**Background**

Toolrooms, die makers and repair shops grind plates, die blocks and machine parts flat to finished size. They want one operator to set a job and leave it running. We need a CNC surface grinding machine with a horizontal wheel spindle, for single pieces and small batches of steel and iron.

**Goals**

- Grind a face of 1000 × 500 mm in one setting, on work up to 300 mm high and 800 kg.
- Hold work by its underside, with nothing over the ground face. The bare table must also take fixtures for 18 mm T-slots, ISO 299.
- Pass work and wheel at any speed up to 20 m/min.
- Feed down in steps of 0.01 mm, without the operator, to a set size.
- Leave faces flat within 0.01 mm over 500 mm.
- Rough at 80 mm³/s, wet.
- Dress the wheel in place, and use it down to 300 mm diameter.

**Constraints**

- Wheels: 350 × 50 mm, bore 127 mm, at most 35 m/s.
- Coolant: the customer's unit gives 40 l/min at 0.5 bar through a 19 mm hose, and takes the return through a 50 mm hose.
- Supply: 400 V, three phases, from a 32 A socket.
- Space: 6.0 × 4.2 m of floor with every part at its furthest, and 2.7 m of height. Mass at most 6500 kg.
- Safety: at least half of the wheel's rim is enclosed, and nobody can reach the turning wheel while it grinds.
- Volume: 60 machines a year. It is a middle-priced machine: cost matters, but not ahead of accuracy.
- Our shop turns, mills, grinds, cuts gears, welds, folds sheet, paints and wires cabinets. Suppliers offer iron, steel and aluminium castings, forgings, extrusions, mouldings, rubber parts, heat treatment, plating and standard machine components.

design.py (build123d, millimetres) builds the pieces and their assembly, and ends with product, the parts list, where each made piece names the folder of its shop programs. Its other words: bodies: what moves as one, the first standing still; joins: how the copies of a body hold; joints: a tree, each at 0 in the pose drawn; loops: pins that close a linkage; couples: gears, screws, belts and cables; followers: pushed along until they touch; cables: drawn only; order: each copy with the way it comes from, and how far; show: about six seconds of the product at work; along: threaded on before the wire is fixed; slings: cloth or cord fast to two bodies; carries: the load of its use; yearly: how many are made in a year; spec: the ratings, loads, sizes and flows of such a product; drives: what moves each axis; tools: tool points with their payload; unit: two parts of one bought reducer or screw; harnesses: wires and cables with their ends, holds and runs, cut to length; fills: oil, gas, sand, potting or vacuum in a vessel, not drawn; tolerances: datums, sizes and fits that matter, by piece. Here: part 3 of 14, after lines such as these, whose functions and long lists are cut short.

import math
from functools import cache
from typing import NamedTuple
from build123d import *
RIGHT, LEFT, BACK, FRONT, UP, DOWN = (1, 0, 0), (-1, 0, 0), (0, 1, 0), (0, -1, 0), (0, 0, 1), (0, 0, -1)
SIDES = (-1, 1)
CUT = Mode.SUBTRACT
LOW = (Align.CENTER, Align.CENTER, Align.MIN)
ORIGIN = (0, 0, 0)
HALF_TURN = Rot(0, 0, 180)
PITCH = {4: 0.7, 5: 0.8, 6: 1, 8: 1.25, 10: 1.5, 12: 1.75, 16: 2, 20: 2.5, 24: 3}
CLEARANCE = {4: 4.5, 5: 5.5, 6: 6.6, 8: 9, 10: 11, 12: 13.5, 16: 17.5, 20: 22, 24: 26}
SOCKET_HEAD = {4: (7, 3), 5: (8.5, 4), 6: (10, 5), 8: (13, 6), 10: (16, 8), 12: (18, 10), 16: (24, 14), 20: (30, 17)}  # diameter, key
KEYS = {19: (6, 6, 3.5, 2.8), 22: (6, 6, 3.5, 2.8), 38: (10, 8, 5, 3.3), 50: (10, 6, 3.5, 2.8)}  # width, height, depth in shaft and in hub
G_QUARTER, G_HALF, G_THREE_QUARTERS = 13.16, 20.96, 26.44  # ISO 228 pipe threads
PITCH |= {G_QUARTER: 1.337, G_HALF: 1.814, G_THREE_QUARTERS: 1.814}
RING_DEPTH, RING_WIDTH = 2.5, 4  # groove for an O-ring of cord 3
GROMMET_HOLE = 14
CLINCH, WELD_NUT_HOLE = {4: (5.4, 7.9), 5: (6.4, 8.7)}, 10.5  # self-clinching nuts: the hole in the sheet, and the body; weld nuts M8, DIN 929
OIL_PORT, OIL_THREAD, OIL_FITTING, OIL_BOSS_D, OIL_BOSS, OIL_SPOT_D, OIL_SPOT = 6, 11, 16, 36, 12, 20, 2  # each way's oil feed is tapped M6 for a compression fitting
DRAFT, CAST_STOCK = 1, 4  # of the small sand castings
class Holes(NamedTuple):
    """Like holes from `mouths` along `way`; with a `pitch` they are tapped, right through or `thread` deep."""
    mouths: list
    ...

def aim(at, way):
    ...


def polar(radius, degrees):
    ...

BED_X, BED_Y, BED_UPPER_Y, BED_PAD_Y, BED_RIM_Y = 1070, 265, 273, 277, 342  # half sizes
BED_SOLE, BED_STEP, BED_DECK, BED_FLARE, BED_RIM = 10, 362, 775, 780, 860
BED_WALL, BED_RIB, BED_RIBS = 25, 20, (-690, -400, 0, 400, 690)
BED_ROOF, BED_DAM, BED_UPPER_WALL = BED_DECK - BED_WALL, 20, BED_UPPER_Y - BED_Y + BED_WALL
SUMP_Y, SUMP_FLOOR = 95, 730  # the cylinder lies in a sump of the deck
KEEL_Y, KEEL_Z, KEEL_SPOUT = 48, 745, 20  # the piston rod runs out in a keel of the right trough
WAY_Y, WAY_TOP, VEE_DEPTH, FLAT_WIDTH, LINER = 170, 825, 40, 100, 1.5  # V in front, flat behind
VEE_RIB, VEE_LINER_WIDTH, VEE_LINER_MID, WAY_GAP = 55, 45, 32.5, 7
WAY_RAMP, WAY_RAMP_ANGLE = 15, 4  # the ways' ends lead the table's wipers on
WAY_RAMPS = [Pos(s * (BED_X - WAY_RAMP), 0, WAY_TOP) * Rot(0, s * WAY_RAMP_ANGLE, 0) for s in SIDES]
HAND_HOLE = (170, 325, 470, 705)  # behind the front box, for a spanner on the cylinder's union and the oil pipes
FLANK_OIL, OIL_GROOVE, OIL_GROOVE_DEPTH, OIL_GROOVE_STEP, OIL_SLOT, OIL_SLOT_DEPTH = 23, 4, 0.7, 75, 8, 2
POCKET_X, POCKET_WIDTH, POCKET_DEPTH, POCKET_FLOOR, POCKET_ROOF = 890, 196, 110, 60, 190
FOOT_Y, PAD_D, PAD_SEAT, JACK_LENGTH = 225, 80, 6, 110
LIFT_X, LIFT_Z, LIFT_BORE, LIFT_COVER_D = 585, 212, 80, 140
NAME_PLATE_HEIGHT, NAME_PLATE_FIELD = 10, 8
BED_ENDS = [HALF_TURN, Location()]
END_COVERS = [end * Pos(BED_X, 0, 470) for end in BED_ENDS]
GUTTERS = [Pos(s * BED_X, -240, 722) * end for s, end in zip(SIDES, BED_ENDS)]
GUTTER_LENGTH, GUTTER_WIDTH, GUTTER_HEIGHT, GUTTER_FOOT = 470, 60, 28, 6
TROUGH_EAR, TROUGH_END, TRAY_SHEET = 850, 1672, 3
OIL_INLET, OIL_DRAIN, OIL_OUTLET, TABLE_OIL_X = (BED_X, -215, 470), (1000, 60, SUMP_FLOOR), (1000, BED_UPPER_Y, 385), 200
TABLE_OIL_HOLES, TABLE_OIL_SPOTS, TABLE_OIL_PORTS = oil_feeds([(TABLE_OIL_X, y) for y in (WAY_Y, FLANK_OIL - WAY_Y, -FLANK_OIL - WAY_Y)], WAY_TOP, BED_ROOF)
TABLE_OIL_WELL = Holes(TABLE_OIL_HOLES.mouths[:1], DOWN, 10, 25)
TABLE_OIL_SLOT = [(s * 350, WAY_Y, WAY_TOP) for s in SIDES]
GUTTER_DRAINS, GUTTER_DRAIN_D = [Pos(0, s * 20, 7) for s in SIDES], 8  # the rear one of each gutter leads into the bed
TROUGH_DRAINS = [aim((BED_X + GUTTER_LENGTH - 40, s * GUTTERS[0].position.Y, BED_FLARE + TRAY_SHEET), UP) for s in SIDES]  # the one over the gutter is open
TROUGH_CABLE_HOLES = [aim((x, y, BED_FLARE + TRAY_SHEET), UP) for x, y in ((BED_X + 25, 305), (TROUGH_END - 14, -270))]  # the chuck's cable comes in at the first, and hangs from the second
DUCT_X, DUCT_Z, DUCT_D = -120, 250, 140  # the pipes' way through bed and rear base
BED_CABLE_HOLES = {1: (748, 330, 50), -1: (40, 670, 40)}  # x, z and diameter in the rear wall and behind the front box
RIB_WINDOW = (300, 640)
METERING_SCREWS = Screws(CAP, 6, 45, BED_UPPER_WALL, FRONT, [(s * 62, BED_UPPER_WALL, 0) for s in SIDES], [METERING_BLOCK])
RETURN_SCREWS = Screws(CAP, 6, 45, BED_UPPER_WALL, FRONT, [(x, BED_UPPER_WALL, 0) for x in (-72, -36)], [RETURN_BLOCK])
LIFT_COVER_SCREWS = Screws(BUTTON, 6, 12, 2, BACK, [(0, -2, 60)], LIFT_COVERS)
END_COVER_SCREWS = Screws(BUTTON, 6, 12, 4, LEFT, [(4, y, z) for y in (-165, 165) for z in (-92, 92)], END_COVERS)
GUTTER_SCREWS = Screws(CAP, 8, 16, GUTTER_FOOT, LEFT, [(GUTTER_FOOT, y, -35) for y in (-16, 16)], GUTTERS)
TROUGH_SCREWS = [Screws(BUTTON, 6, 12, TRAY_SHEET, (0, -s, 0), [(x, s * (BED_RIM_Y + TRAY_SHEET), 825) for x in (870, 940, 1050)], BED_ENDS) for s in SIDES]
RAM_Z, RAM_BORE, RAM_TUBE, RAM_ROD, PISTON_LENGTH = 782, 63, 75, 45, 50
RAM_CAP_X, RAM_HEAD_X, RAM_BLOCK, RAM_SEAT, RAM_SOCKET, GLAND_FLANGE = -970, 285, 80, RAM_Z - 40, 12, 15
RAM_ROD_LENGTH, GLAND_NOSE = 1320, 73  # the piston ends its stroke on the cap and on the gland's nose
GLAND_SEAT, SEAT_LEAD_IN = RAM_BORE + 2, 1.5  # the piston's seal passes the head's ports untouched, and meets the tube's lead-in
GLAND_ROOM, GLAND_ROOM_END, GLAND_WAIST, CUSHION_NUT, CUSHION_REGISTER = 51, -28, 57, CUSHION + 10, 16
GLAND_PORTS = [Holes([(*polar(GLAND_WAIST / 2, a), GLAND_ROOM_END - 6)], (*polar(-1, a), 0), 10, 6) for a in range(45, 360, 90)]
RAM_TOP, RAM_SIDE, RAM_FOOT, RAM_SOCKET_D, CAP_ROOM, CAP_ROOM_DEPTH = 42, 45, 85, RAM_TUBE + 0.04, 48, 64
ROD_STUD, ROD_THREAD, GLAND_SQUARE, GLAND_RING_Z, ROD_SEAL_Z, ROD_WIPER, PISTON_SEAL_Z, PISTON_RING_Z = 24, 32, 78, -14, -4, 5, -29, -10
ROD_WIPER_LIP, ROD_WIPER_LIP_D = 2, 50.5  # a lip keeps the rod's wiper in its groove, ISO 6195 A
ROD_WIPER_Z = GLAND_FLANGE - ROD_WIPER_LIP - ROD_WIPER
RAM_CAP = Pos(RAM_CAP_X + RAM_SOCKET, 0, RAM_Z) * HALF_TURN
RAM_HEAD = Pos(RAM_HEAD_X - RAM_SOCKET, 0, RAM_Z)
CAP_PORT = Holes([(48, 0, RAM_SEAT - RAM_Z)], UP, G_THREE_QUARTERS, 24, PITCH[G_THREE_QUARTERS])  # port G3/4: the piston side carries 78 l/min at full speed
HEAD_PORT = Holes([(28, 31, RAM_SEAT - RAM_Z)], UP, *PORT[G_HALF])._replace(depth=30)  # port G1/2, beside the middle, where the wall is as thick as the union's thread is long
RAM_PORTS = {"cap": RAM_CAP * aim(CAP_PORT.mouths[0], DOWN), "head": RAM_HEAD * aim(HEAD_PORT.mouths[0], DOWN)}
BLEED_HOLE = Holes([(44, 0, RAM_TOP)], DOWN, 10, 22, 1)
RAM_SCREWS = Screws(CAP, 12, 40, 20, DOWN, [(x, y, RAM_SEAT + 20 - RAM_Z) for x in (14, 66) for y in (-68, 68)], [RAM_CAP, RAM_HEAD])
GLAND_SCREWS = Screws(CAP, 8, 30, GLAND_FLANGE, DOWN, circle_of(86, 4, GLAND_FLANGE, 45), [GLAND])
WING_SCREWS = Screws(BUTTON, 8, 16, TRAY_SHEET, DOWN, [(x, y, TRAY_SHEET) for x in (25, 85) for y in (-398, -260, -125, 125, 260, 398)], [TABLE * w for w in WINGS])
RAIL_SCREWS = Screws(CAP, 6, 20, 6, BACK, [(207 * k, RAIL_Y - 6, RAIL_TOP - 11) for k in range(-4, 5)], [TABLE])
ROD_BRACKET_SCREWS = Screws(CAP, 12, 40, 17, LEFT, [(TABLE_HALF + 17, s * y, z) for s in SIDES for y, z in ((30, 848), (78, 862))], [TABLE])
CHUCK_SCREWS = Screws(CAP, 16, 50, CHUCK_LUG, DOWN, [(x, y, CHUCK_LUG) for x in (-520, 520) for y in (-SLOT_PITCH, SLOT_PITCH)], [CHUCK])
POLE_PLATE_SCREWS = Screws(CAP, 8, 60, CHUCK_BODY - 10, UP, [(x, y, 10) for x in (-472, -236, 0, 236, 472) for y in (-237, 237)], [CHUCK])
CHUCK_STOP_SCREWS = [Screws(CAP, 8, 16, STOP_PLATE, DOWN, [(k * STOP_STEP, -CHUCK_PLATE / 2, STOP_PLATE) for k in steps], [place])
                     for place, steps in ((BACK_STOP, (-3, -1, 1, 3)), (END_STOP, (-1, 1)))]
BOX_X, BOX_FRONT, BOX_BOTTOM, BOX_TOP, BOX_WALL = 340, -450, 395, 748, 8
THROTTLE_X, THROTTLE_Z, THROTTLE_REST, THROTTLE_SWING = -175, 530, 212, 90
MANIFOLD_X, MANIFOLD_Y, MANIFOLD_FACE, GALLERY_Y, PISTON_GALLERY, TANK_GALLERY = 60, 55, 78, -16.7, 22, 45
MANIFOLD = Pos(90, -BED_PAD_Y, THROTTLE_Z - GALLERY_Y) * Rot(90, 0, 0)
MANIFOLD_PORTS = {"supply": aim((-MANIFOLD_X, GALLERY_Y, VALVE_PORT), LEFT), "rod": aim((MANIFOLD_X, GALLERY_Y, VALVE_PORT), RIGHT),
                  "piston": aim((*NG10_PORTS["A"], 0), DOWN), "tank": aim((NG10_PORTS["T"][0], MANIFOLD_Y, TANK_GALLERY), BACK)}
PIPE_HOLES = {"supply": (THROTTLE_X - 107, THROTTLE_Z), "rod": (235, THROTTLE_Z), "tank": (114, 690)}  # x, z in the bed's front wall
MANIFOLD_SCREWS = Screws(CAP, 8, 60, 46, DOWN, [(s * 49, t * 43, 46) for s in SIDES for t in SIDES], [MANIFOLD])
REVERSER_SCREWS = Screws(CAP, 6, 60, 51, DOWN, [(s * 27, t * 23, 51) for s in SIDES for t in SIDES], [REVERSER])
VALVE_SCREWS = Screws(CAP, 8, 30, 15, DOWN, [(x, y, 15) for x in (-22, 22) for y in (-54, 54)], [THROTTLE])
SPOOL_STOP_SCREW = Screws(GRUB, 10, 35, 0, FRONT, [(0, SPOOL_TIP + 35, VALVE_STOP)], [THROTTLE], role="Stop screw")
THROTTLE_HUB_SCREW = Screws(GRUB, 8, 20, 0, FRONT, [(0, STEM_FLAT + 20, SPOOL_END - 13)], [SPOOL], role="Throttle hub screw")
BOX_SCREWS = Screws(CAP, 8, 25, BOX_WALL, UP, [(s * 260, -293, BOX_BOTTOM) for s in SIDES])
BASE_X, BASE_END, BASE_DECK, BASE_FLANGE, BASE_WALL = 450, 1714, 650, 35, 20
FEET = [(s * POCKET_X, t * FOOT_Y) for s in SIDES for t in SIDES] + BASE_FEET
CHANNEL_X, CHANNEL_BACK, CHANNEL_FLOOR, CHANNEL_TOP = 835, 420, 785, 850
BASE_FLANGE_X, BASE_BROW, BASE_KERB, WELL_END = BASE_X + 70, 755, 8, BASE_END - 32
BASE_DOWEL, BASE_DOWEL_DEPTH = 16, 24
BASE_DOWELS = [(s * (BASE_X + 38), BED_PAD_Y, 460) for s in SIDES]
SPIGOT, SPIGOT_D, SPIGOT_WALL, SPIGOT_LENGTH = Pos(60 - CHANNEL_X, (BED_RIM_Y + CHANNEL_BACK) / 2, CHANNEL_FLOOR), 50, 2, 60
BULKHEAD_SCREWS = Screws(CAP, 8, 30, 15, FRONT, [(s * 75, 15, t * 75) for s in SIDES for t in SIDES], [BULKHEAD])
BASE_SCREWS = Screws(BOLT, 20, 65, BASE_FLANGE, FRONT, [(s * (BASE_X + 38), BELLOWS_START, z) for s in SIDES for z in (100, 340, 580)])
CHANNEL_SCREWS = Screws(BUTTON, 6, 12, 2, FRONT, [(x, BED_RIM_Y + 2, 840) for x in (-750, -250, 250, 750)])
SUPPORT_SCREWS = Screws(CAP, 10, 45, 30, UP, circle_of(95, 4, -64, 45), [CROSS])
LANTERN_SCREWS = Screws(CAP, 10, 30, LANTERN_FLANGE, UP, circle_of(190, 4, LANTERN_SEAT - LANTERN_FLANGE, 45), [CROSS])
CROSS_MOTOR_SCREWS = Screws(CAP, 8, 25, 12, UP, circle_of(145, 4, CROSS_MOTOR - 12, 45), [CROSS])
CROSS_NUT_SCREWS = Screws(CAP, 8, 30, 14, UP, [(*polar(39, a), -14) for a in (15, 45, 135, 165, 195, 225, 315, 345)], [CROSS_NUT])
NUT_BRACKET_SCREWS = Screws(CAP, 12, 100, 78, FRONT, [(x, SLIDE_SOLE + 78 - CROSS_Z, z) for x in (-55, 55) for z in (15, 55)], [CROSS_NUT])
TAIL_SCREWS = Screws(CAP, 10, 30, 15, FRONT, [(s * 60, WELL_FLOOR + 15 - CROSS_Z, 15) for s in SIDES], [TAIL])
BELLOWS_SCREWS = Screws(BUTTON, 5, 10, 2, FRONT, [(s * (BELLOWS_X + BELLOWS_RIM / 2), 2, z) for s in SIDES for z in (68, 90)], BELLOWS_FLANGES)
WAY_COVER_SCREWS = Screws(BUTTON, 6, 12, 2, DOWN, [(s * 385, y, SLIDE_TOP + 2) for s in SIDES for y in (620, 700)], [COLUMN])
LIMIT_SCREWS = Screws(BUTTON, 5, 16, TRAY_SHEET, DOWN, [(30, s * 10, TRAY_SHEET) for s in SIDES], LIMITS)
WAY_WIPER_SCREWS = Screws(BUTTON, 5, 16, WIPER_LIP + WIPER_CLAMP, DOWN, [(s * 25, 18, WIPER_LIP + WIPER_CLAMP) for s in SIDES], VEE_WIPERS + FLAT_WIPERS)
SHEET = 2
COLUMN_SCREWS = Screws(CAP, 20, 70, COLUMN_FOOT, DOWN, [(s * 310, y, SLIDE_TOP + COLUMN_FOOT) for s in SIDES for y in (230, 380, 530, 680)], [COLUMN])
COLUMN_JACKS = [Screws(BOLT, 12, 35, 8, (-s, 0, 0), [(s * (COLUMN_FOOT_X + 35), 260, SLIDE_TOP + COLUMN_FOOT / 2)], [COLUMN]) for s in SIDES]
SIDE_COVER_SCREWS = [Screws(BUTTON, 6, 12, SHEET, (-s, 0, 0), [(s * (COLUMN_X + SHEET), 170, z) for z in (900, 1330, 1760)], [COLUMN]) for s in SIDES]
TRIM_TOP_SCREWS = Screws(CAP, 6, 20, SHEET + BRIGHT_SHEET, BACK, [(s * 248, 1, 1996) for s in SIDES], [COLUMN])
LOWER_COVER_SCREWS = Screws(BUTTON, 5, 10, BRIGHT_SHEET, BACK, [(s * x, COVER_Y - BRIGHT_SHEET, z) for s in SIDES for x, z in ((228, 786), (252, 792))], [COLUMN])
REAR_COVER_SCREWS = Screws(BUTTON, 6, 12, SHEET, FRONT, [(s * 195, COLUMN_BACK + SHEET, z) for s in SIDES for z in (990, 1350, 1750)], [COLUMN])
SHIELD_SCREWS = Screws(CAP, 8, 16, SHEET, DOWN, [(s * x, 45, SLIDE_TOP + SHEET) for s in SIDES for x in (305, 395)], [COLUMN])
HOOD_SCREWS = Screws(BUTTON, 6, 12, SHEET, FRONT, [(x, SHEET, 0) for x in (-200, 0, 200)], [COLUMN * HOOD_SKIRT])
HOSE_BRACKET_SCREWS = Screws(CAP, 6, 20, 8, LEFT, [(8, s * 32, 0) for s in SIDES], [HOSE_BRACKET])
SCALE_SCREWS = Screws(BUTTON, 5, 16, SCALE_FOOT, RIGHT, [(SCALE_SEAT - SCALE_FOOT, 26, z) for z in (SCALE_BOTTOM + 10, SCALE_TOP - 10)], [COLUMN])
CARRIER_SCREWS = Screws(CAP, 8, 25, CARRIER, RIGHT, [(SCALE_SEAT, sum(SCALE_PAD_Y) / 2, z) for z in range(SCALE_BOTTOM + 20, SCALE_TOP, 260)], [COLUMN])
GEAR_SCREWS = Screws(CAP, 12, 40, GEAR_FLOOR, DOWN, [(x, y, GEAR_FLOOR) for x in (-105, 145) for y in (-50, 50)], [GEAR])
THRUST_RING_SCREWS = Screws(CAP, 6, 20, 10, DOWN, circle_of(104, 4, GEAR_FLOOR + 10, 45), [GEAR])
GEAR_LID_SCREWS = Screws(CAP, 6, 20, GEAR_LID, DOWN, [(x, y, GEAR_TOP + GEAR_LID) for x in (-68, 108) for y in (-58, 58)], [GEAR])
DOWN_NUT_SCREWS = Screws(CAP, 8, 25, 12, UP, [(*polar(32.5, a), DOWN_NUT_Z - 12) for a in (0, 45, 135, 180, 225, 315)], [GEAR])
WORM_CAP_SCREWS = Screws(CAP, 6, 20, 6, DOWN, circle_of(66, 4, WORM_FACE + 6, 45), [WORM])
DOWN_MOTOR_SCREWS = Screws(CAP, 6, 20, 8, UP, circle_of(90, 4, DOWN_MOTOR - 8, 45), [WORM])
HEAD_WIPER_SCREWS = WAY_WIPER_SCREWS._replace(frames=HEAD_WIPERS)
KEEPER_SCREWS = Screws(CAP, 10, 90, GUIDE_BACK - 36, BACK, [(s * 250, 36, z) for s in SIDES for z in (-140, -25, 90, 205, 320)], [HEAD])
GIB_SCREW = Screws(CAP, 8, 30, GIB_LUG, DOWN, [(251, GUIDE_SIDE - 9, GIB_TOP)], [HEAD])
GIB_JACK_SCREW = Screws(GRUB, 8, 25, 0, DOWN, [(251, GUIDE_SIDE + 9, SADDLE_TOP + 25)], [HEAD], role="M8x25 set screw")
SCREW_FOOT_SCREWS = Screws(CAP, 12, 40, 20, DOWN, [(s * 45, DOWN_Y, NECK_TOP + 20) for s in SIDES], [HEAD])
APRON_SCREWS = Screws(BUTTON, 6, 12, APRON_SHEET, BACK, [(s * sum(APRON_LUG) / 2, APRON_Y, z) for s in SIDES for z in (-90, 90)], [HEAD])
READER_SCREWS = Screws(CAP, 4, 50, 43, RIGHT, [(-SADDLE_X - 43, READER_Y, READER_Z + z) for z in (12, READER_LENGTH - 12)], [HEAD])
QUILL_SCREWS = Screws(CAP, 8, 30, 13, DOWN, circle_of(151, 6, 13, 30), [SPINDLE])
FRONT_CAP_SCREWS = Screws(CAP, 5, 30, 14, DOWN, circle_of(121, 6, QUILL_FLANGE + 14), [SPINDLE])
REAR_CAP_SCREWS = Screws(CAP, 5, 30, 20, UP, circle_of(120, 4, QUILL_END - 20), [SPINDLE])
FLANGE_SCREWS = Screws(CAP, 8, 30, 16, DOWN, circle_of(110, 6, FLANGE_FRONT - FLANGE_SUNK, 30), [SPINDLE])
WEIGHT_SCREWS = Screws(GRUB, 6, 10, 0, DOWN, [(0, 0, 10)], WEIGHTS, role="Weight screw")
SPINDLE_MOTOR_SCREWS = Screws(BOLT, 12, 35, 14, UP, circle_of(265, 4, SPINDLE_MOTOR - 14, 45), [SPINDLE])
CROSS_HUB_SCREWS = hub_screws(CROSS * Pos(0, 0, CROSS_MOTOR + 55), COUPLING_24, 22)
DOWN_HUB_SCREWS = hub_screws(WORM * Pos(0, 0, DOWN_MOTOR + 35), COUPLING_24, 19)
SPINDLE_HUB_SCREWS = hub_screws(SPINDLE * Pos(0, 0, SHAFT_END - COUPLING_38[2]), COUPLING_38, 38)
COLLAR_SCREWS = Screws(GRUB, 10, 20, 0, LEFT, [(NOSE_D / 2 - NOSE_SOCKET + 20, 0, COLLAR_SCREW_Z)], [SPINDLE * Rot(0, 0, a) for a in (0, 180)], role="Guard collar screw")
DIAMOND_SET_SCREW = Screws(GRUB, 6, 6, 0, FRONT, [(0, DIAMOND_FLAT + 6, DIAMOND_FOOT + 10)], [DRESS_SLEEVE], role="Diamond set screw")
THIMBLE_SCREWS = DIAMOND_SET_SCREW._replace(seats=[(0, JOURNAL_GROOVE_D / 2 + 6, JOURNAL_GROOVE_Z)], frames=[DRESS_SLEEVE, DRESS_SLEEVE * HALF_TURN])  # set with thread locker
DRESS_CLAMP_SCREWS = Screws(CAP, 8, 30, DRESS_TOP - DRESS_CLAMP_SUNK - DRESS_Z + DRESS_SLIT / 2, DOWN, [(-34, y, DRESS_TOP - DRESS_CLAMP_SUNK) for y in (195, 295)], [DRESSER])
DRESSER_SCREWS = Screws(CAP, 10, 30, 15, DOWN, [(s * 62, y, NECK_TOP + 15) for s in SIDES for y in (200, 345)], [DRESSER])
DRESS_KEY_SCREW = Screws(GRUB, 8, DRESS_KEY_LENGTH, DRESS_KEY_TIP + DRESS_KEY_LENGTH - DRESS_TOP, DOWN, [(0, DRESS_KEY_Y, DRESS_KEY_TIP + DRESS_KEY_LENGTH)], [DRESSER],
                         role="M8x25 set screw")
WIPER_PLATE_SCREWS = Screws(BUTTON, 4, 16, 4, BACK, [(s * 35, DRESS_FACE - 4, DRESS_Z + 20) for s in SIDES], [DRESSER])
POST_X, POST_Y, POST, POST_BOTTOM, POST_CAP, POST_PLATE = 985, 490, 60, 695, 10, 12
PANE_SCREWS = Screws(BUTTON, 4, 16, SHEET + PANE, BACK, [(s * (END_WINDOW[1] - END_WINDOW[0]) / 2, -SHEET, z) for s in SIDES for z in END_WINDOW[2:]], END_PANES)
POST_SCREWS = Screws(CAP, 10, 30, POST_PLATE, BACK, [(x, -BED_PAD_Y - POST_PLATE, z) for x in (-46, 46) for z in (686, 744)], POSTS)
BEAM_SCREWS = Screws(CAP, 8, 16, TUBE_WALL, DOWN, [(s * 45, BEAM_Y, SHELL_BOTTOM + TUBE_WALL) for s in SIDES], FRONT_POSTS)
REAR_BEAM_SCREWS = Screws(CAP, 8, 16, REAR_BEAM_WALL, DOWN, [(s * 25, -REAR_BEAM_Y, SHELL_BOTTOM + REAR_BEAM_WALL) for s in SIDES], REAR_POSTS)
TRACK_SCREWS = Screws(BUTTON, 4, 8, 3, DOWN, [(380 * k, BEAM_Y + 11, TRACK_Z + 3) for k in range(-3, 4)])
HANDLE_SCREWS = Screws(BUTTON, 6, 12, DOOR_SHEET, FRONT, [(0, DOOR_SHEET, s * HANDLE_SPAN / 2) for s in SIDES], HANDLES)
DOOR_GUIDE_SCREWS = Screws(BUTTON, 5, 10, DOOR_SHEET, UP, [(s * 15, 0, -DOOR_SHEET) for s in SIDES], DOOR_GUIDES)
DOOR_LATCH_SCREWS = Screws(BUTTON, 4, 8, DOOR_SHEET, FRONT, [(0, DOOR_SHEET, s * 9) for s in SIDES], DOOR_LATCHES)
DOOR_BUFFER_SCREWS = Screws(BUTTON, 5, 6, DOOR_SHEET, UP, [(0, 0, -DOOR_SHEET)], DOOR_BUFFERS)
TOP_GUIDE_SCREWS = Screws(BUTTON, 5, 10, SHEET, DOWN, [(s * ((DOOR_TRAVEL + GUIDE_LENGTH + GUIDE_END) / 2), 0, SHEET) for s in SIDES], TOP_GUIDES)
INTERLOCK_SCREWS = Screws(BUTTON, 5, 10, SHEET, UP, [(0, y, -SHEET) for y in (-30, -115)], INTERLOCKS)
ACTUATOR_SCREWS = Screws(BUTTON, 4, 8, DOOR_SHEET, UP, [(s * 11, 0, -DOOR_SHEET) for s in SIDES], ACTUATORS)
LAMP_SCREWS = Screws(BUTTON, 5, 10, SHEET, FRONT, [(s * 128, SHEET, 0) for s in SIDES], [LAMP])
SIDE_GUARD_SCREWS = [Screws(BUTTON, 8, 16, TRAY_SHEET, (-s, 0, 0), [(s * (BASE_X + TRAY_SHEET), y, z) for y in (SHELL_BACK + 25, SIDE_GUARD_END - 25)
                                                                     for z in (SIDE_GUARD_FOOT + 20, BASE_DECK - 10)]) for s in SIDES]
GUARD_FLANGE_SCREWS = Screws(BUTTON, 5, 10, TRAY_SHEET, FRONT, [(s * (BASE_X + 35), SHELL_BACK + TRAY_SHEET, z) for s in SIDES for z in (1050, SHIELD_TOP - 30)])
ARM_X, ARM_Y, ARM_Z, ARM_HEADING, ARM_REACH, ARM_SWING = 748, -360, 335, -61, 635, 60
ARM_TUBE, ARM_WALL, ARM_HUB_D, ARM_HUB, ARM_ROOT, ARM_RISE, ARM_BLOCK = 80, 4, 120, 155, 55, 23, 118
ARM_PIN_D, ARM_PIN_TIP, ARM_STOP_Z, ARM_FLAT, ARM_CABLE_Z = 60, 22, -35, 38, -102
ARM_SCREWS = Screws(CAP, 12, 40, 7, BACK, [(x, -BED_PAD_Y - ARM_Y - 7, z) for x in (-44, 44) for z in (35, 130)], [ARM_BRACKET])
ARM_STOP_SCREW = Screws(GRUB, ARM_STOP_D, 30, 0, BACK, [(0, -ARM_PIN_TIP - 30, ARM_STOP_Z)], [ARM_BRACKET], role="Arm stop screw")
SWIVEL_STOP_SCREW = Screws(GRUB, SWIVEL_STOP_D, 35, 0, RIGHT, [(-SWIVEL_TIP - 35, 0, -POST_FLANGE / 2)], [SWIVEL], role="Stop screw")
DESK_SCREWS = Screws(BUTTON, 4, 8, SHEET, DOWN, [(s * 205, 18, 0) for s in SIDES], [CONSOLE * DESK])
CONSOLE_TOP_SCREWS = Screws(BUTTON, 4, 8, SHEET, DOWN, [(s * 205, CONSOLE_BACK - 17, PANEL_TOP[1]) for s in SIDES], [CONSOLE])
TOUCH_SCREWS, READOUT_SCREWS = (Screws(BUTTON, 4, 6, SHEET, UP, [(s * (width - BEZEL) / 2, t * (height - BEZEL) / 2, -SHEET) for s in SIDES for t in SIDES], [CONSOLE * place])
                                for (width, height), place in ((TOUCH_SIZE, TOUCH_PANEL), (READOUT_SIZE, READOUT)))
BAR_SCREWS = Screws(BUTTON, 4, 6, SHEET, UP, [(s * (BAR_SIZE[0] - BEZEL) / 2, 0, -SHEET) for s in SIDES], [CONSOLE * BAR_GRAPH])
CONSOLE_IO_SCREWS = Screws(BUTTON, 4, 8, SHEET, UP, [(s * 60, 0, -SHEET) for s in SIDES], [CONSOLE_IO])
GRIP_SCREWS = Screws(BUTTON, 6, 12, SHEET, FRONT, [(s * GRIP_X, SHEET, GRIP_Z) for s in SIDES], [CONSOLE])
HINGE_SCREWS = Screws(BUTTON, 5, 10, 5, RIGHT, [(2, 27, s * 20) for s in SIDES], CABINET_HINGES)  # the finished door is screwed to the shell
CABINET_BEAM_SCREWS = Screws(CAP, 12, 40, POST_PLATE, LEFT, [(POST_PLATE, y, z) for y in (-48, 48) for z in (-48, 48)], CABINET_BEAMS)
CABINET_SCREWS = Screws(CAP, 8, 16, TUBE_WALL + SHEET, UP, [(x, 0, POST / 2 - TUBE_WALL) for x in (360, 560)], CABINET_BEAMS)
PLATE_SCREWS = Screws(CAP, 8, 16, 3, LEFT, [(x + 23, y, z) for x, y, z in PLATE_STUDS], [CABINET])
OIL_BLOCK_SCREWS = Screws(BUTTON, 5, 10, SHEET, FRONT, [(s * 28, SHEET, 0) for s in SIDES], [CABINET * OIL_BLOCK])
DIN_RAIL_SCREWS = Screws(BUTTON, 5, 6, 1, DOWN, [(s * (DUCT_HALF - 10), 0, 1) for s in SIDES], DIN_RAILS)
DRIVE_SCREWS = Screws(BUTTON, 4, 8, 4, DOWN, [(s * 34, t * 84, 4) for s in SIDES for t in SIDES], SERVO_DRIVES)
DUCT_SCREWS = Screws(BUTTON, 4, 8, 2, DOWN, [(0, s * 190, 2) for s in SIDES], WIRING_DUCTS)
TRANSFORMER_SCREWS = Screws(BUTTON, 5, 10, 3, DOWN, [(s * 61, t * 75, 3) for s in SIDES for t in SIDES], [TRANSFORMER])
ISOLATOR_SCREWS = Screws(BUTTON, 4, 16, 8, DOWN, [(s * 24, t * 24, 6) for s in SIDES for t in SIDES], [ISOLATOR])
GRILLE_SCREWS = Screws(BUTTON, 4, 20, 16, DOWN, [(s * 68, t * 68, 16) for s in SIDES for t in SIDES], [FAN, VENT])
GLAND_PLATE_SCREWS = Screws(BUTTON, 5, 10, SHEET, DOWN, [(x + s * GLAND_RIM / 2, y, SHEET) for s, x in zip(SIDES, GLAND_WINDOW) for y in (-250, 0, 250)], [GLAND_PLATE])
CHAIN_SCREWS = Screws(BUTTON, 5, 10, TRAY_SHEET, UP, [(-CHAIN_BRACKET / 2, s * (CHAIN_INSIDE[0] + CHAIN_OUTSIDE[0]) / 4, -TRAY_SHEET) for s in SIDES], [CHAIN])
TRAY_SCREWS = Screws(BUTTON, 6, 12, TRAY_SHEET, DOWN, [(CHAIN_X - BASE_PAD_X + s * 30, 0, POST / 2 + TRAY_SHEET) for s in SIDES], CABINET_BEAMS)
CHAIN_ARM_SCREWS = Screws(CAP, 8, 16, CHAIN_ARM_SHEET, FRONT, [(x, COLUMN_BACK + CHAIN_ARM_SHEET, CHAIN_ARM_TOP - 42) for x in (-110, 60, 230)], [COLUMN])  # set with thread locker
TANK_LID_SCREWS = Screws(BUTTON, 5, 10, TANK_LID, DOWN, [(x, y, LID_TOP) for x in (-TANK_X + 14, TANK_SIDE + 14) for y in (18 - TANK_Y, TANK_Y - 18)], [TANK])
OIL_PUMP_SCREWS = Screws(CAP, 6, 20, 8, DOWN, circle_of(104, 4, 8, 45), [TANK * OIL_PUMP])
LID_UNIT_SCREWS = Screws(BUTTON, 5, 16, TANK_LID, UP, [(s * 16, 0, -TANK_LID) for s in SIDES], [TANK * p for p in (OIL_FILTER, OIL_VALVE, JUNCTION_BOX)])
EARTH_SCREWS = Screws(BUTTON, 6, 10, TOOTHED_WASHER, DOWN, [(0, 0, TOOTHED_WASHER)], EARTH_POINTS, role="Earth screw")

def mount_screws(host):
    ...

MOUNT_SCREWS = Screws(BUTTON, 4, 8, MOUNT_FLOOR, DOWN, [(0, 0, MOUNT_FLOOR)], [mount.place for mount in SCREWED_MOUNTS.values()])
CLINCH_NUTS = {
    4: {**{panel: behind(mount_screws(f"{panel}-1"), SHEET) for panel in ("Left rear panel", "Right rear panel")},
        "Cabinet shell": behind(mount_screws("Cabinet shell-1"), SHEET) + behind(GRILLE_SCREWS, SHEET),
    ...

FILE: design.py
SCREWS = [
    LIFT_COVER_SCREWS, END_COVER_SCREWS, *TROUGH_SCREWS, GUTTER_SCREWS, CHANNEL_SCREWS, GLAND_SCREWS, RAM_SCREWS, ROD_BRACKET_SCREWS,
    BOX_SCREWS, VALVE_SCREWS, SPOOL_STOP_SCREW, THROTTLE_HUB_SCREW, MANIFOLD_SCREWS, REVERSER_SCREWS, BULKHEAD_SCREWS, METERING_SCREWS, WING_SCREWS, RAIL_SCREWS,
    POLE_PLATE_SCREWS, CHUCK_SCREWS, BASE_SCREWS, CROSS_NUT_SCREWS, NUT_BRACKET_SCREWS, SUPPORT_SCREWS, TAIL_SCREWS, LANTERN_SCREWS, CROSS_MOTOR_SCREWS, BELLOWS_SCREWS,
    WAY_COVER_SCREWS, COLUMN_SCREWS, *COLUMN_JACKS, *SIDE_COVER_SCREWS, TRIM_TOP_SCREWS, HOOD_SCREWS, LOWER_COVER_SCREWS, REAR_COVER_SCREWS,
    SHIELD_SCREWS, HOSE_BRACKET_SCREWS, SCALE_SCREWS, READER_SCREWS, GEAR_SCREWS, THRUST_RING_SCREWS, DOWN_NUT_SCREWS, WORM_CAP_SCREWS, DOWN_MOTOR_SCREWS, GEAR_LID_SCREWS,
    GIB_SCREW, KEEPER_SCREWS, SCREW_FOOT_SCREWS, APRON_SCREWS, QUILL_SCREWS, FRONT_CAP_SCREWS, REAR_CAP_SCREWS, SPINDLE_MOTOR_SCREWS, FLANGE_SCREWS,
    WEIGHT_SCREWS, COLLAR_SCREWS, DRESSER_SCREWS, DRESS_KEY_SCREW, WIPER_PLATE_SCREWS, POST_SCREWS, BEAM_SCREWS, REAR_BEAM_SCREWS, LAMP_SCREWS, TRACK_SCREWS,
    TOP_GUIDE_SCREWS, DOOR_GUIDE_SCREWS, HANDLE_SCREWS, DOOR_LATCH_SCREWS, INTERLOCK_SCREWS, ACTUATOR_SCREWS, ARM_SCREWS, ARM_STOP_SCREW, SWIVEL_STOP_SCREW, DESK_SCREWS,
    CONSOLE_TOP_SCREWS, GRIP_SCREWS, TOUCH_SCREWS, READOUT_SCREWS, BAR_SCREWS, CONSOLE_IO_SCREWS, CABINET_BEAM_SCREWS, CABINET_SCREWS, PLATE_SCREWS, DIN_RAIL_SCREWS,
    DRIVE_SCREWS, TRANSFORMER_SCREWS, ISOLATOR_SCREWS, GRILLE_SCREWS, OIL_BLOCK_SCREWS, TANK_LID_SCREWS, OIL_PUMP_SCREWS, LID_UNIT_SCREWS, RETURN_SCREWS, WAY_WIPER_SCREWS,
    LIMIT_SCREWS, EARTH_SCREWS, HEAD_WIPER_SCREWS, DUCT_SCREWS, *CHUCK_STOP_SCREWS, CROSS_HUB_SCREWS, DOWN_HUB_SCREWS, SPINDLE_HUB_SCREWS, MOUNT_SCREWS,
    HINGE_SCREWS, DIAMOND_SET_SCREW, THIMBLE_SCREWS, DRESS_CLAMP_SCREWS, GIB_JACK_SCREW, CARRIER_SCREWS, *SIDE_GUARD_SCREWS, GUARD_FLANGE_SCREWS, PANE_SCREWS, DOOR_BUFFER_SCREWS,
    GLAND_PLATE_SCREWS, TRAY_SCREWS, CHAIN_SCREWS, CHAIN_ARM_SCREWS,
]


# ======== Features that the pieces share; each works on the BuildPart that calls it

def block(x0, x1, y0, y1, z0, z1, mode=Mode.ADD):
    with Locations(((x0 + x1) / 2, (y0 + y1) / 2, (z0 + z1) / 2)):
        Box(abs(x1 - x0), abs(y1 - y0), abs(z1 - z0), mode=mode)


def rounds(points, way, d, length, mode=Mode.ADD):
    with Locations(*[aim(p, way) for p in points]):
        Cylinder(d / 2, length, align=LOW, mode=mode)


def bore(d, z0, z1):
    rounds([(0, 0, z0)], UP, d, z1 - z0, CUT)


def outline(corners):
    """A sketch through corners (u, v) or (u, v, radius)."""
    with BuildSketch() as sketch:
        Polygon(*[c[:2] for c in corners], align=None)
        for u, v, radius in (c for c in corners if len(c) == 3 and c[2]):
            fillet(sketch.vertices().sort_by_distance((u, v, 0))[0], radius)
    return sketch.sketch


def oblong(u0, u1, v0, v1, radius=0):
    return [(u0, v0, radius), (u1, v0, radius), (u1, v1, radius), (u0, v1, radius)]


def both_sides(half):
    """Closes half a section by its mirror image."""
    return half + [(-c[0], *c[1:]) for c in reversed(half)]


def prism(axis, corners, start, end, mode=Mode.ADD):
    """Extrudes a section along "X" (corners are y, z), "Y" (x, z) or "Z" (x, y)."""
    plane, way = {"X": (Plane.YZ, RIGHT), "Y": (Plane.XZ, BACK), "Z": (Plane.XY, UP)}[axis]
    section = Pos(Vector(way) * start) * plane.location * outline(corners)
    add(extrude(section, end - start, dir=way, mode=Mode.PRIVATE), mode=mode)


def drafted(axis, corners, parting, *ends):
    """Like prism(), from the mould's parting to each of the ends, with draft."""
    plane, way = {"X": (Plane.YZ, RIGHT), "Y": (Plane.XZ, BACK)}[axis]
    section = Pos(Vector(way) * parting) * plane.location * outline(corners)
    for end in ends:
        face = section.face() if section.face().normal_at().dot(Vector(way)) * (end - parting) > 0 else -section.face()
        add(extrude(face, abs(end - parting), taper=DRAFT, mode=Mode.PRIVATE))


def notch(place, width):
    with Locations(place):
        block(0, 40, -40, 40, -width / 2, width / 2, CUT)


def turned(corners, mode=Mode.ADD):
    """Revolves corners (diameter, z) about z."""
    add(revolve(Plane.XZ * outline([(c[0] / 2, *c[1:]) for c in corners]), Axis.Z, mode=Mode.PRIVATE), mode=mode)


def folded(line, thickness):
    """The section of a sheet that lies to the left of a line; each bend has an inside radius of one thickness."""
    ways = [(Vector(b) - Vector(a)).normalized() for a, b in zip(line, line[1:])]
    near, far = [], []
    for point, before, after in zip(line, ways[:1] + ways, ways + ways[-1:]):
        shift = Vector(-before.Y - after.Y, before.X + after.X) * (thickness / (1 + before.dot(after)))
        turn = round(before.cross(after).Z, 6)
        radii = (0, 0) if not turn else (2 * thickness, thickness) if turn > 0 else (thickness, 2 * thickness)
        near.append((*point, radii[0]))
        far.append((point[0] + shift.X, point[1] + shift.Y, radii[1]))
    return near + far[::-1]


def box_tube(axis, u, v, width, height, wall, start, end):
    prism(axis, oblong(u - width / 2, u + width / 2, v - height / 2, v + height / 2, 1.5 * wall), start, end)
    prism(axis, oblong(u - width / 2 + wall, u + width / 2 - wall, v - height / 2 + wall, v + height / 2 - wall, wall / 2), start, end, CUT)


def slot_sketch(length, width):
    with BuildSketch() as sketch:
        SlotCenterToCenter(length, width)
    return sketch.sketch


def slot(a, b, way, width, depth, mode=CUT):
    """A round-ended slot between the centres a and b."""
    a, b = Vector(a), Vector(b)
    add(extrude(Plane((a + b) / 2, x_dir=b - a, z_dir=way) * slot_sketch((b - a).length, width), depth, mode=Mode.PRIVATE), mode=mode)


def hexagon(across_flats, z0, z1, mode=Mode.ADD):
    prism("Z", [polar(across_flats / math.sqrt(3), 60 * k) for k in range(6)], z0, z1, mode)


def pierce(places, own, d, depth):
    """Holes under fittings that stand at `places`, in a piece that stands at `own`."""
    with Locations(*[own.inverse() * place for place in places]):
        bore(d, -depth, 0)


def clinch_holes(sheet, own, thickness):
    for d, nuts in CLINCH_NUTS.items():
        if sheet in nuts:
            pierce(nuts[sheet], own, CLINCH[d][0], thickness)


def seats(screws, own=None):
    """The screws' seats, z into the work: in their own frame, or all of them as seen from a piece that stands at `own`."""
    frames = [Location()] if own is None else [own.inverse() * frame for frame in screws.frames]
    return [frame * aim(seat, screws.way) for frame in frames for seat in screws.seats]


def clear_holes(screws, own=None, sunk=0):
    with Locations(*seats(screws, own)):
        Cylinder(CLEARANCE[screws.d] / 2, screws.grip, align=LOW, mode=CUT)
        if sunk:
            bore(SOCKET_HEAD[screws.d][0] + 2, -sunk, 0)


def tap_holes(screws, own=None):
    """Tapped 2 pitches past the screw's tip, and drilled 2 pitches further."""
    pitch = PITCH[screws.d]
    with Locations(*seats(screws, own)):
        turned([(0, screws.grip), (screws.d, screws.grip), (screws.d, screws.length + 2 * pitch), (screws.d - pitch, screws.length + 2 * pitch),
                (screws.d - pitch, screws.length + 4 * pitch), (0, screws.length + 4 * pitch)], CUT)


def drill(*patterns):
    for holes in patterns:
        if holes.thread:
            rounds(holes.mouths, holes.way, holes.d - holes.pitch, holes.depth, CUT)
        rounds(holes.mouths, holes.way, holes.d, holes.thread or holes.depth, CUT)


def ring_groove(d, z):
    turned(oblong(d - 2 * RING_DEPTH, d, z - RING_WIDTH / 2, z + RING_WIDTH / 2), CUT)


def key_seat(d, z, length):
    width, _, depth, _ = KEYS[d]
    slot((0, d / 2 - depth, z - (length - width) / 2), (0, d / 2 - depth, z + (length - width) / 2), BACK, width, depth)


def keyway(d, z0, z1):
    width, _, _, depth = KEYS[d]
    block(-width / 2, width / 2, 0, d / 2 + depth, z0, z1, CUT)


def vee_groove(u, top):
    """A 90 degree V with a relief at its root."""
    root = top - VEE_DEPTH
    return [(u + a, b) for a, b in both_sides([(VEE_DEPTH, top), (4, root + 4), (4, root - 3)])]


def vee_runner(u, top):
    """The rib that rides in that groove on its liners."""
    apex = top - VEE_DEPTH + LINER * math.sqrt(2)
    return [(u + a, b) for a, b in both_sides([(5, apex + 5), (top + WAY_GAP - apex, top + WAY_GAP)])]


def core_box(x0, x1, y0, y1, z0, z1, radius):
    with BuildPart(mode=Mode.PRIVATE) as core:
        block(x0, x1, y0, y1, z0, z1)
        fillet(core.edges(), radius)
    return core.part


def foot_pockets(places):
    """Cast pockets for the levelling screws; each place lies on the wall's face, y pointing in."""
    with Locations(*places):
        block(-POCKET_WIDTH / 2 - 20, POCKET_WIDTH / 2 + 20, 0, POCKET_DEPTH + 20, BED_SOLE, POCKET_ROOF + 20)
        prism("Y", oblong(-POCKET_WIDTH / 2, POCKET_WIDTH / 2, POCKET_FLOOR, POCKET_ROOF, 15), 0, POCKET_DEPTH, CUT)


# ======== Bed

FRONT_PADS = [(ARM_X - 62, ARM_X + 62, ARM_Z - ARM_BLOCK, ARM_Z + ARM_HUB), (THROTTLE_X - 45, THROTTLE_X + 45, THROTTLE_Z - 70, THROTTLE_Z + 70),
              (MANIFOLD.position.X - MANIFOLD_X - 5, MANIFOLD.position.X + MANIFOLD_X + 5, MANIFOLD.position.Z - MANIFOLD_Y - 5, MANIFOLD.position.Z + MANIFOLD_Y + 5)]  # x, x, z, z
POST_PADS = [(s * POST_X - 62, s * POST_X + 62, 668, 762) for s in SIDES]
BED_PADS = {-1: FRONT_PADS + POST_PADS, 1: [(-BASE_FLANGE_X, BASE_FLANGE_X, BED_SOLE, BASE_DECK), *POST_PADS]}  # front and rear
RAM_PADS = [(place.position.X, (place * Pos(RAM_BLOCK, 0, 0)).position.X, -RAM_FOOT - 3, RAM_FOOT + 3) for place in (RAM_CAP, RAM_HEAD)]
BED_HOLES = [
    Holes([(x, y, BED_SOLE) for x, y in FEET[:4]], UP, 24, POCKET_FLOOR - BED_SOLE, PITCH[24]),
    Holes([(0, -FOOT_Y, BED_SOLE)], UP, 22, POCKET_FLOOR - BED_SOLE),  # for an anchor bolt
    *[Holes([port.position], DOWN, d, RAM_SEAT - SUMP_FLOOR + BED_WALL) for port, d in zip(RAM_PORTS.values(), (50, 40))],
    Holes([(ARM_X, -BED_PAD_Y, ARM_Z + ARM_CABLE_Z)], BACK, 22, BED_PAD_Y - BED_Y + BED_WALL),
    Holes([OIL_DRAIN], DOWN, 26, BED_WALL),
    Holes([(MANIFOLD * MANIFOLD_PORTS["piston"]).position], BACK, 50, BED_PAD_Y - BED_Y + BED_WALL),
    Holes([OIL_OUTLET], FRONT, 40, BED_UPPER_WALL),
    Holes([OIL_INLET], LEFT, G_QUARTER, BED_WALL, PITCH[G_QUARTER]),
    *[Holes([(gutter * drain).position], (-s, 0, 0), GUTTER_DRAIN_D, BED_WALL) for s, gutter, drain in zip(SIDES, GUTTERS, GUTTER_DRAINS)],
]
BED_DOWEL_HOLES = Holes(BASE_DOWELS, FRONT, BASE_DOWEL - 0.02, BED_PAD_Y - BED_Y + BED_WALL)
BED_CLEARED = (METERING_SCREWS, RETURN_SCREWS)
BED_TAPPED = (LIFT_COVER_SCREWS, END_COVER_SCREWS, GUTTER_SCREWS, *TROUGH_SCREWS, RAM_SCREWS, VALVE_SCREWS, MANIFOLD_SCREWS, BOX_SCREWS, BASE_SCREWS, CHANNEL_SCREWS,
              POST_SCREWS, ARM_SCREWS, EARTH_SCREWS, mount_screws("Bed-1"))

@cache
def bed_casting():
    inner_x, inner_y, floor = BED_X - BED_WALL, BED_Y - BED_WALL, BED_SOLE + BED_WALL
    with BuildPart() as bed:
        prism("X", both_sides([(BED_Y, BED_SOLE), (BED_Y, BED_STEP - 4), (BED_UPPER_Y, BED_STEP), (BED_UPPER_Y, 765), (BED_RIM_Y, BED_FLARE + 6), (BED_RIM_Y, BED_RIM),
                               (BED_RIM_Y - 20, BED_RIM), (BED_RIM_Y - 20, 803, 8), (245, BED_DECK, 8)]), -BED_X, BED_X)
        fillet([e for e in bed.edges().filter_by(Axis.Z) if e.center().Z < BED_STEP], 3)
        walls = [-inner_x - BED_RIB / 2, *BED_RIBS, inner_x + BED_RIB / 2]
        for a, b in zip(walls, walls[1:]):  # cored cells, open to the floor
            add(core_box(a + BED_RIB / 2, b - BED_RIB / 2, -inner_y, inner_y, floor, BED_ROOF, 12), mode=CUT)
            prism("Z", oblong(a + 60, b - 60, -110, 110, 40), BED_SOLE, floor, CUT)
        prism("X", oblong(-140, 140, *RIB_WINDOW, 70), -inner_x + 50, inner_x - 50, CUT)  # windows in the ribs
        with Locations(*END_COVERS):
            prism("X", oblong(-145, 145, -75, 75, 30), -BED_WALL, 0, CUT)
        with Locations(*BED_ENDS):  # dams keep the oil on the deck
            block(BED_X - BED_DAM, BED_X, -BED_Y, BED_Y, BED_DECK, BED_FLARE + TRAY_SHEET)
        prism("X", both_sides([(SUMP_Y + BED_RIB, SUMP_FLOOR - BED_WALL, 20), (SUMP_Y + BED_RIB, BED_ROOF)]), -inner_x, inner_x)
        prism("X", both_sides([(SUMP_Y, SUMP_FLOOR, 5), (SUMP_Y, BED_DECK)]), -inner_x, inner_x, CUT)
        prism("X", both_sides([(KEEL_Y + 2, KEEL_Z - 1, 6), (KEEL_Y + 2, BED_RIM)]), -BED_X, BED_X, CUT)
        rounds(TABLE_OIL_SPOTS.mouths, UP, OIL_BOSS_D, OIL_BOSS)
        prism("Z", oblong(TABLE_OIL_X - 50, TABLE_OIL_X + 50, 12 - inner_y, inner_y - 12, 30), BED_SOLE, floor, CUT)  # the tools reach the oil ports through here
        block(-BED_X, BED_X, -WAY_Y - VEE_RIB, -WAY_Y + VEE_RIB, BED_DECK, WAY_TOP)
        block(-BED_X, BED_X, WAY_Y - FLAT_WIDTH / 2, WAY_Y + FLAT_WIDTH / 2, BED_DECK, WAY_TOP)
        foot_pockets([Pos(x, -BED_Y, 0) for x in (-POCKET_X, 0, POCKET_X)] + [Pos(s * POCKET_X, BED_Y, 0) * HALF_TURN for s in SIDES])
        rounds([(s * LIFT_X, -BED_Y, LIFT_Z) for s in SIDES], BACK, LIFT_BORE, 2 * BED_Y, CUT)  # for lifting bars
        for s, pads in BED_PADS.items():
            for x0, x1, z0, z1 in pads:
                block(x0, x1, s * BED_Y, s * BED_PAD_Y, z0, z1)
        for pad in RAM_PADS:
            block(*pad, SUMP_FLOOR, RAM_SEAT)
        for z in (BOX_BOTTOM + BOX_WALL, BOX_TOP - BOX_WALL - 25.5):  # lugs that carry the front box
            with Locations(*[(x, 0, z) for x, _, _ in BOX_SCREWS.seats]):
                block(-25, 25, -BED_UPPER_Y - 36, -BED_Y, 0, 25)
        rounds([(x, -BED_UPPER_Y, z) for x, z in PIPE_HOLES.values()], BACK, 70, 50, CUT)
        prism("Y", oblong(*HAND_HOLE, 30), -BED_UPPER_Y, -inner_y, CUT)
        rounds([(DUCT_X, inner_y, DUCT_Z)], BACK, DUCT_D, 50, CUT)
        for s, (x, z, d) in BED_CABLE_HOLES.items():
            rounds([(x, s * inner_y, z)], (0, s, 0), d, BED_UPPER_WALL, CUT)
    return bed.part


def make_bed():
    with BuildPart() as bed:
        add(bed_casting())
        drill(TABLE_OIL_WELL, TABLE_OIL_HOLES, TABLE_OIL_SPOTS, TABLE_OIL_PORTS, BED_DOWEL_HOLES, *BED_HOLES)
        prism("X", vee_groove(-WAY_Y, WAY_TOP), -BED_X, BED_X, CUT)
        for s, ramp in zip(SIDES, WAY_RAMPS):
            ends = sorted((0, 2 * s * WAY_RAMP))
            with Locations(ramp):
                prism("X", [(-WAY_Y, -VEE_DEPTH), (VEE_DEPTH + 5 - WAY_Y, 5), (-VEE_DEPTH - 5 - WAY_Y, 5)], *ends, CUT)
                block(*ends, WAY_Y - FLAT_WIDTH / 2, WAY_Y + FLAT_WIDTH / 2, 0, 5, CUT)
        slot(*TABLE_OIL_SLOT, DOWN, OIL_SLOT, OIL_SLOT_DEPTH)
        for screws in BED_CLEARED:
            clear_holes(screws, Location())
        for screws in BED_TAPPED:
            tap_holes(screws, Location())
    return bed.part


def make_levelling_pad():
    with BuildPart() as pad:
        turned([(0, 0), (PAD_D, 0), (PAD_D, PAD_SEAT), (PAD_D - 6, PAD_SEAT + 3), (24.5, PAD_SEAT + 3), (24.5, PAD_SEAT), (0, PAD_SEAT)])
    return pad.part


def make_lifting_cover():
    with BuildPart() as cover:
        rounds([ORIGIN], FRONT, LIFT_COVER_D, SHEET)
        clear_holes(LIFT_COVER_SCREWS)
    return cover.part


def make_bed_cover():
    with BuildPart() as cover:
        prism("X", oblong(-180, 180, -107, 107, 8), 0, END_COVER_SCREWS.grip)
        clear_holes(END_COVER_SCREWS)
    return cover.part


def make_name_plate():
    with BuildPart() as plate:
        prism("Y", oblong(-135, 135, -44, 44, 4), -NAME_PLATE_HEIGHT, 0)
        prism("Y", oblong(-127, 127, -36, 36, 4), -NAME_PLATE_HEIGHT, -NAME_PLATE_FIELD, CUT)
    return plate.part


def make_trough():
    side, floor = BED_RIM_Y + TRAY_SHEET, BED_FLARE + 8
    with BuildPart() as trough:
        prism("X", folded(both_sides([(-side, BED_RIM), (-side, BED_FLARE), (-KEEL_Y, BED_FLARE), (-KEEL_Y, KEEL_Z)]), TRAY_SHEET), TROUGH_EAR, TROUGH_END)
        block(TROUGH_EAR, BED_X - KEEL_SPOUT, -side, side, KEEL_Z, floor, CUT)  # the sides run on along the bed as ears
        block(TROUGH_EAR, BED_X, -side, side, BED_DECK - 4, floor, CUT)  # and the keel as a spout over the sump
        pierce(TROUGH_DRAINS + TROUGH_CABLE_HOLES, Location(), GROMMET_HOLE, TRAY_SHEET)
        for screws in TROUGH_SCREWS:
            clear_holes(screws)
    return trough.part


def make_trough_end():
    side, own = BED_RIM_Y + TRAY_SHEET, Pos(TROUGH_END, 0, BED_FLARE)
    with BuildPart() as end:
        prism("X", both_sides([(KEEL_Y, KEEL_Z - BED_FLARE, 2 * TRAY_SHEET), (KEEL_Y, 0, TRAY_SHEET), (side, 0), (side, BED_RIM - BED_FLARE)]), 0, TRAY_SHEET)
        clinch_holes("Trough end-2", own, TRAY_SHEET)
    return end.part


def make_gutter():
    half = GUTTER_WIDTH / 2
    with BuildPart() as gutter:
        prism("X", folded([(-half, GUTTER_HEIGHT), (-half, 0), (half, 0), (half, GUTTER_HEIGHT)], SHEET), GUTTER_FOOT, GUTTER_LENGTH)
        prism("Y", [(GUTTER_FOOT, GUTTER_HEIGHT), (GUTTER_LENGTH, GUTTER_HEIGHT), (GUTTER_LENGTH, GUTTER_HEIGHT - 8)], -half, half, CUT)
    return gutter.part


def make_gutter_end():
    with BuildPart() as end:
        block(0, SHEET, -GUTTER_WIDTH / 2, GUTTER_WIDTH / 2, 0, GUTTER_HEIGHT - 8)
    return end.part


def make_gutter_foot():
    with BuildPart() as foot:
        prism("X", oblong(-GUTTER_WIDTH / 2, GUTTER_WIDTH / 2, -52, GUTTER_HEIGHT + 4, 3), 0, GUTTER_FOOT)
        rounds([drain.position for drain in GUTTER_DRAINS], RIGHT, GUTTER_DRAIN_D, GUTTER_FOOT, CUT)
        clear_holes(GUTTER_SCREWS)
    return foot.part


def make_coolant_channel():
    with BuildPart() as channel:
        prism("X", folded([(BED_RIM_Y, CHANNEL_TOP), (BED_RIM_Y, CHANNEL_FLOOR), (CHANNEL_BACK, CHANNEL_FLOOR), (CHANNEL_BACK, CHANNEL_TOP - 20)], SHEET), -CHANNEL_X, CHANNEL_X)
        rounds([SPIGOT.position], UP, SPIGOT_D - 2 * SPIGOT_WALL, SHEET, CUT)
        clear_holes(CHANNEL_SCREWS)
    return channel.part


def make_drain_spigot():  # takes the hose of 50 to the coolant unit
    with BuildPart() as spigot:
        turned(oblong(SPIGOT_D - 2 * SPIGOT_WALL, SPIGOT_D, -SPIGOT_LENGTH, 0))
    return spigot.part


def make_channel_end():
    with BuildPart() as end:
        block(-SHEET / 2, SHEET / 2, 0, CHANNEL_BACK - BED_RIM_Y, 0, CHANNEL_TOP - 20 - CHANNEL_FLOOR)
    return end.part


# ======== Table cylinder and throttle

def cylinder_block(port):
    sole = RAM_SEAT - RAM_Z
    prism("X", both_sides([(RAM_FOOT, sole), (RAM_FOOT, sole + RAM_SCREWS.grip, 2), (RAM_SIDE, sole + RAM_SCREWS.grip, 11), (RAM_SIDE, RAM_TOP, 6)]), 0, RAM_BLOCK)
    rounds([ORIGIN], RIGHT, RAM_SOCKET_D, RAM_SOCKET, CUT)
    drill(port, BLEED_HOLE)
    clear_holes(RAM_SCREWS)


def make_cylinder_cap():
    with BuildPart() as cap:
        cylinder_block(CAP_PORT)
        rounds([ORIGIN], RIGHT, CAP_ROOM, CAP_ROOM_DEPTH, CUT)
    return cap.part


def make_cylinder_head():
    with BuildPart() as head:
        cylinder_block(HEAD_PORT)
        rounds([ORIGIN], RIGHT, GLAND_SEAT, RAM_BLOCK, CUT)
        chamfer(head.faces().sort_by(Axis.X)[-1].inner_wires().edges(), SEAT_LEAD_IN)
        tap_holes(GLAND_SCREWS, RAM_HEAD)
    return head.part


def make_cylinder_tube():
    with BuildPart() as tube:
        length = RAM_HEAD_X - RAM_CAP_X
        turned([(RAM_BORE, 0), (RAM_TUBE, 0), (RAM_TUBE, length), (GLAND_SEAT, length), (RAM_BORE, length - 3)])
    return tube.part


def make_gland():
    half, pilot, nose, step = GLAND_SQUARE / 2, GLAND_SEAT - 0.04, RAM_BORE - 2, RAM_SOCKET - RAM_BLOCK
    with BuildPart() as gland:
        prism("Z", oblong(-half, half, -half, half, 6), 0, GLAND_FLANGE)
        turned([(0, 0), (pilot, 0), (pilot, step + 0.5), (nose, -GLAND_NOSE), (0, -GLAND_NOSE)])
        turned(oblong(GLAND_WAIST, GLAND_SEAT, 10 - GLAND_NOSE, GLAND_ROOM_END), CUT)  # the head's port opens into this groove
        bore(GLAND_ROOM, -GLAND_NOSE, GLAND_ROOM_END)
        drill(*GLAND_PORTS)
        bore(RAM_ROD + 0.06, -GLAND_NOSE, GLAND_FLANGE)
        bore(RAM_ROD + 10, ROD_SEAL_Z, ROD_SEAL_Z + 8)
        bore(RAM_ROD + 8, ROD_WIPER_Z, ROD_WIPER_Z + ROD_WIPER)
        bore(ROD_WIPER_LIP_D, ROD_WIPER_Z, GLAND_FLANGE)
        ring_groove(GLAND_SEAT, GLAND_RING_Z)
        clear_holes(GLAND_SCREWS)
    return gland.part
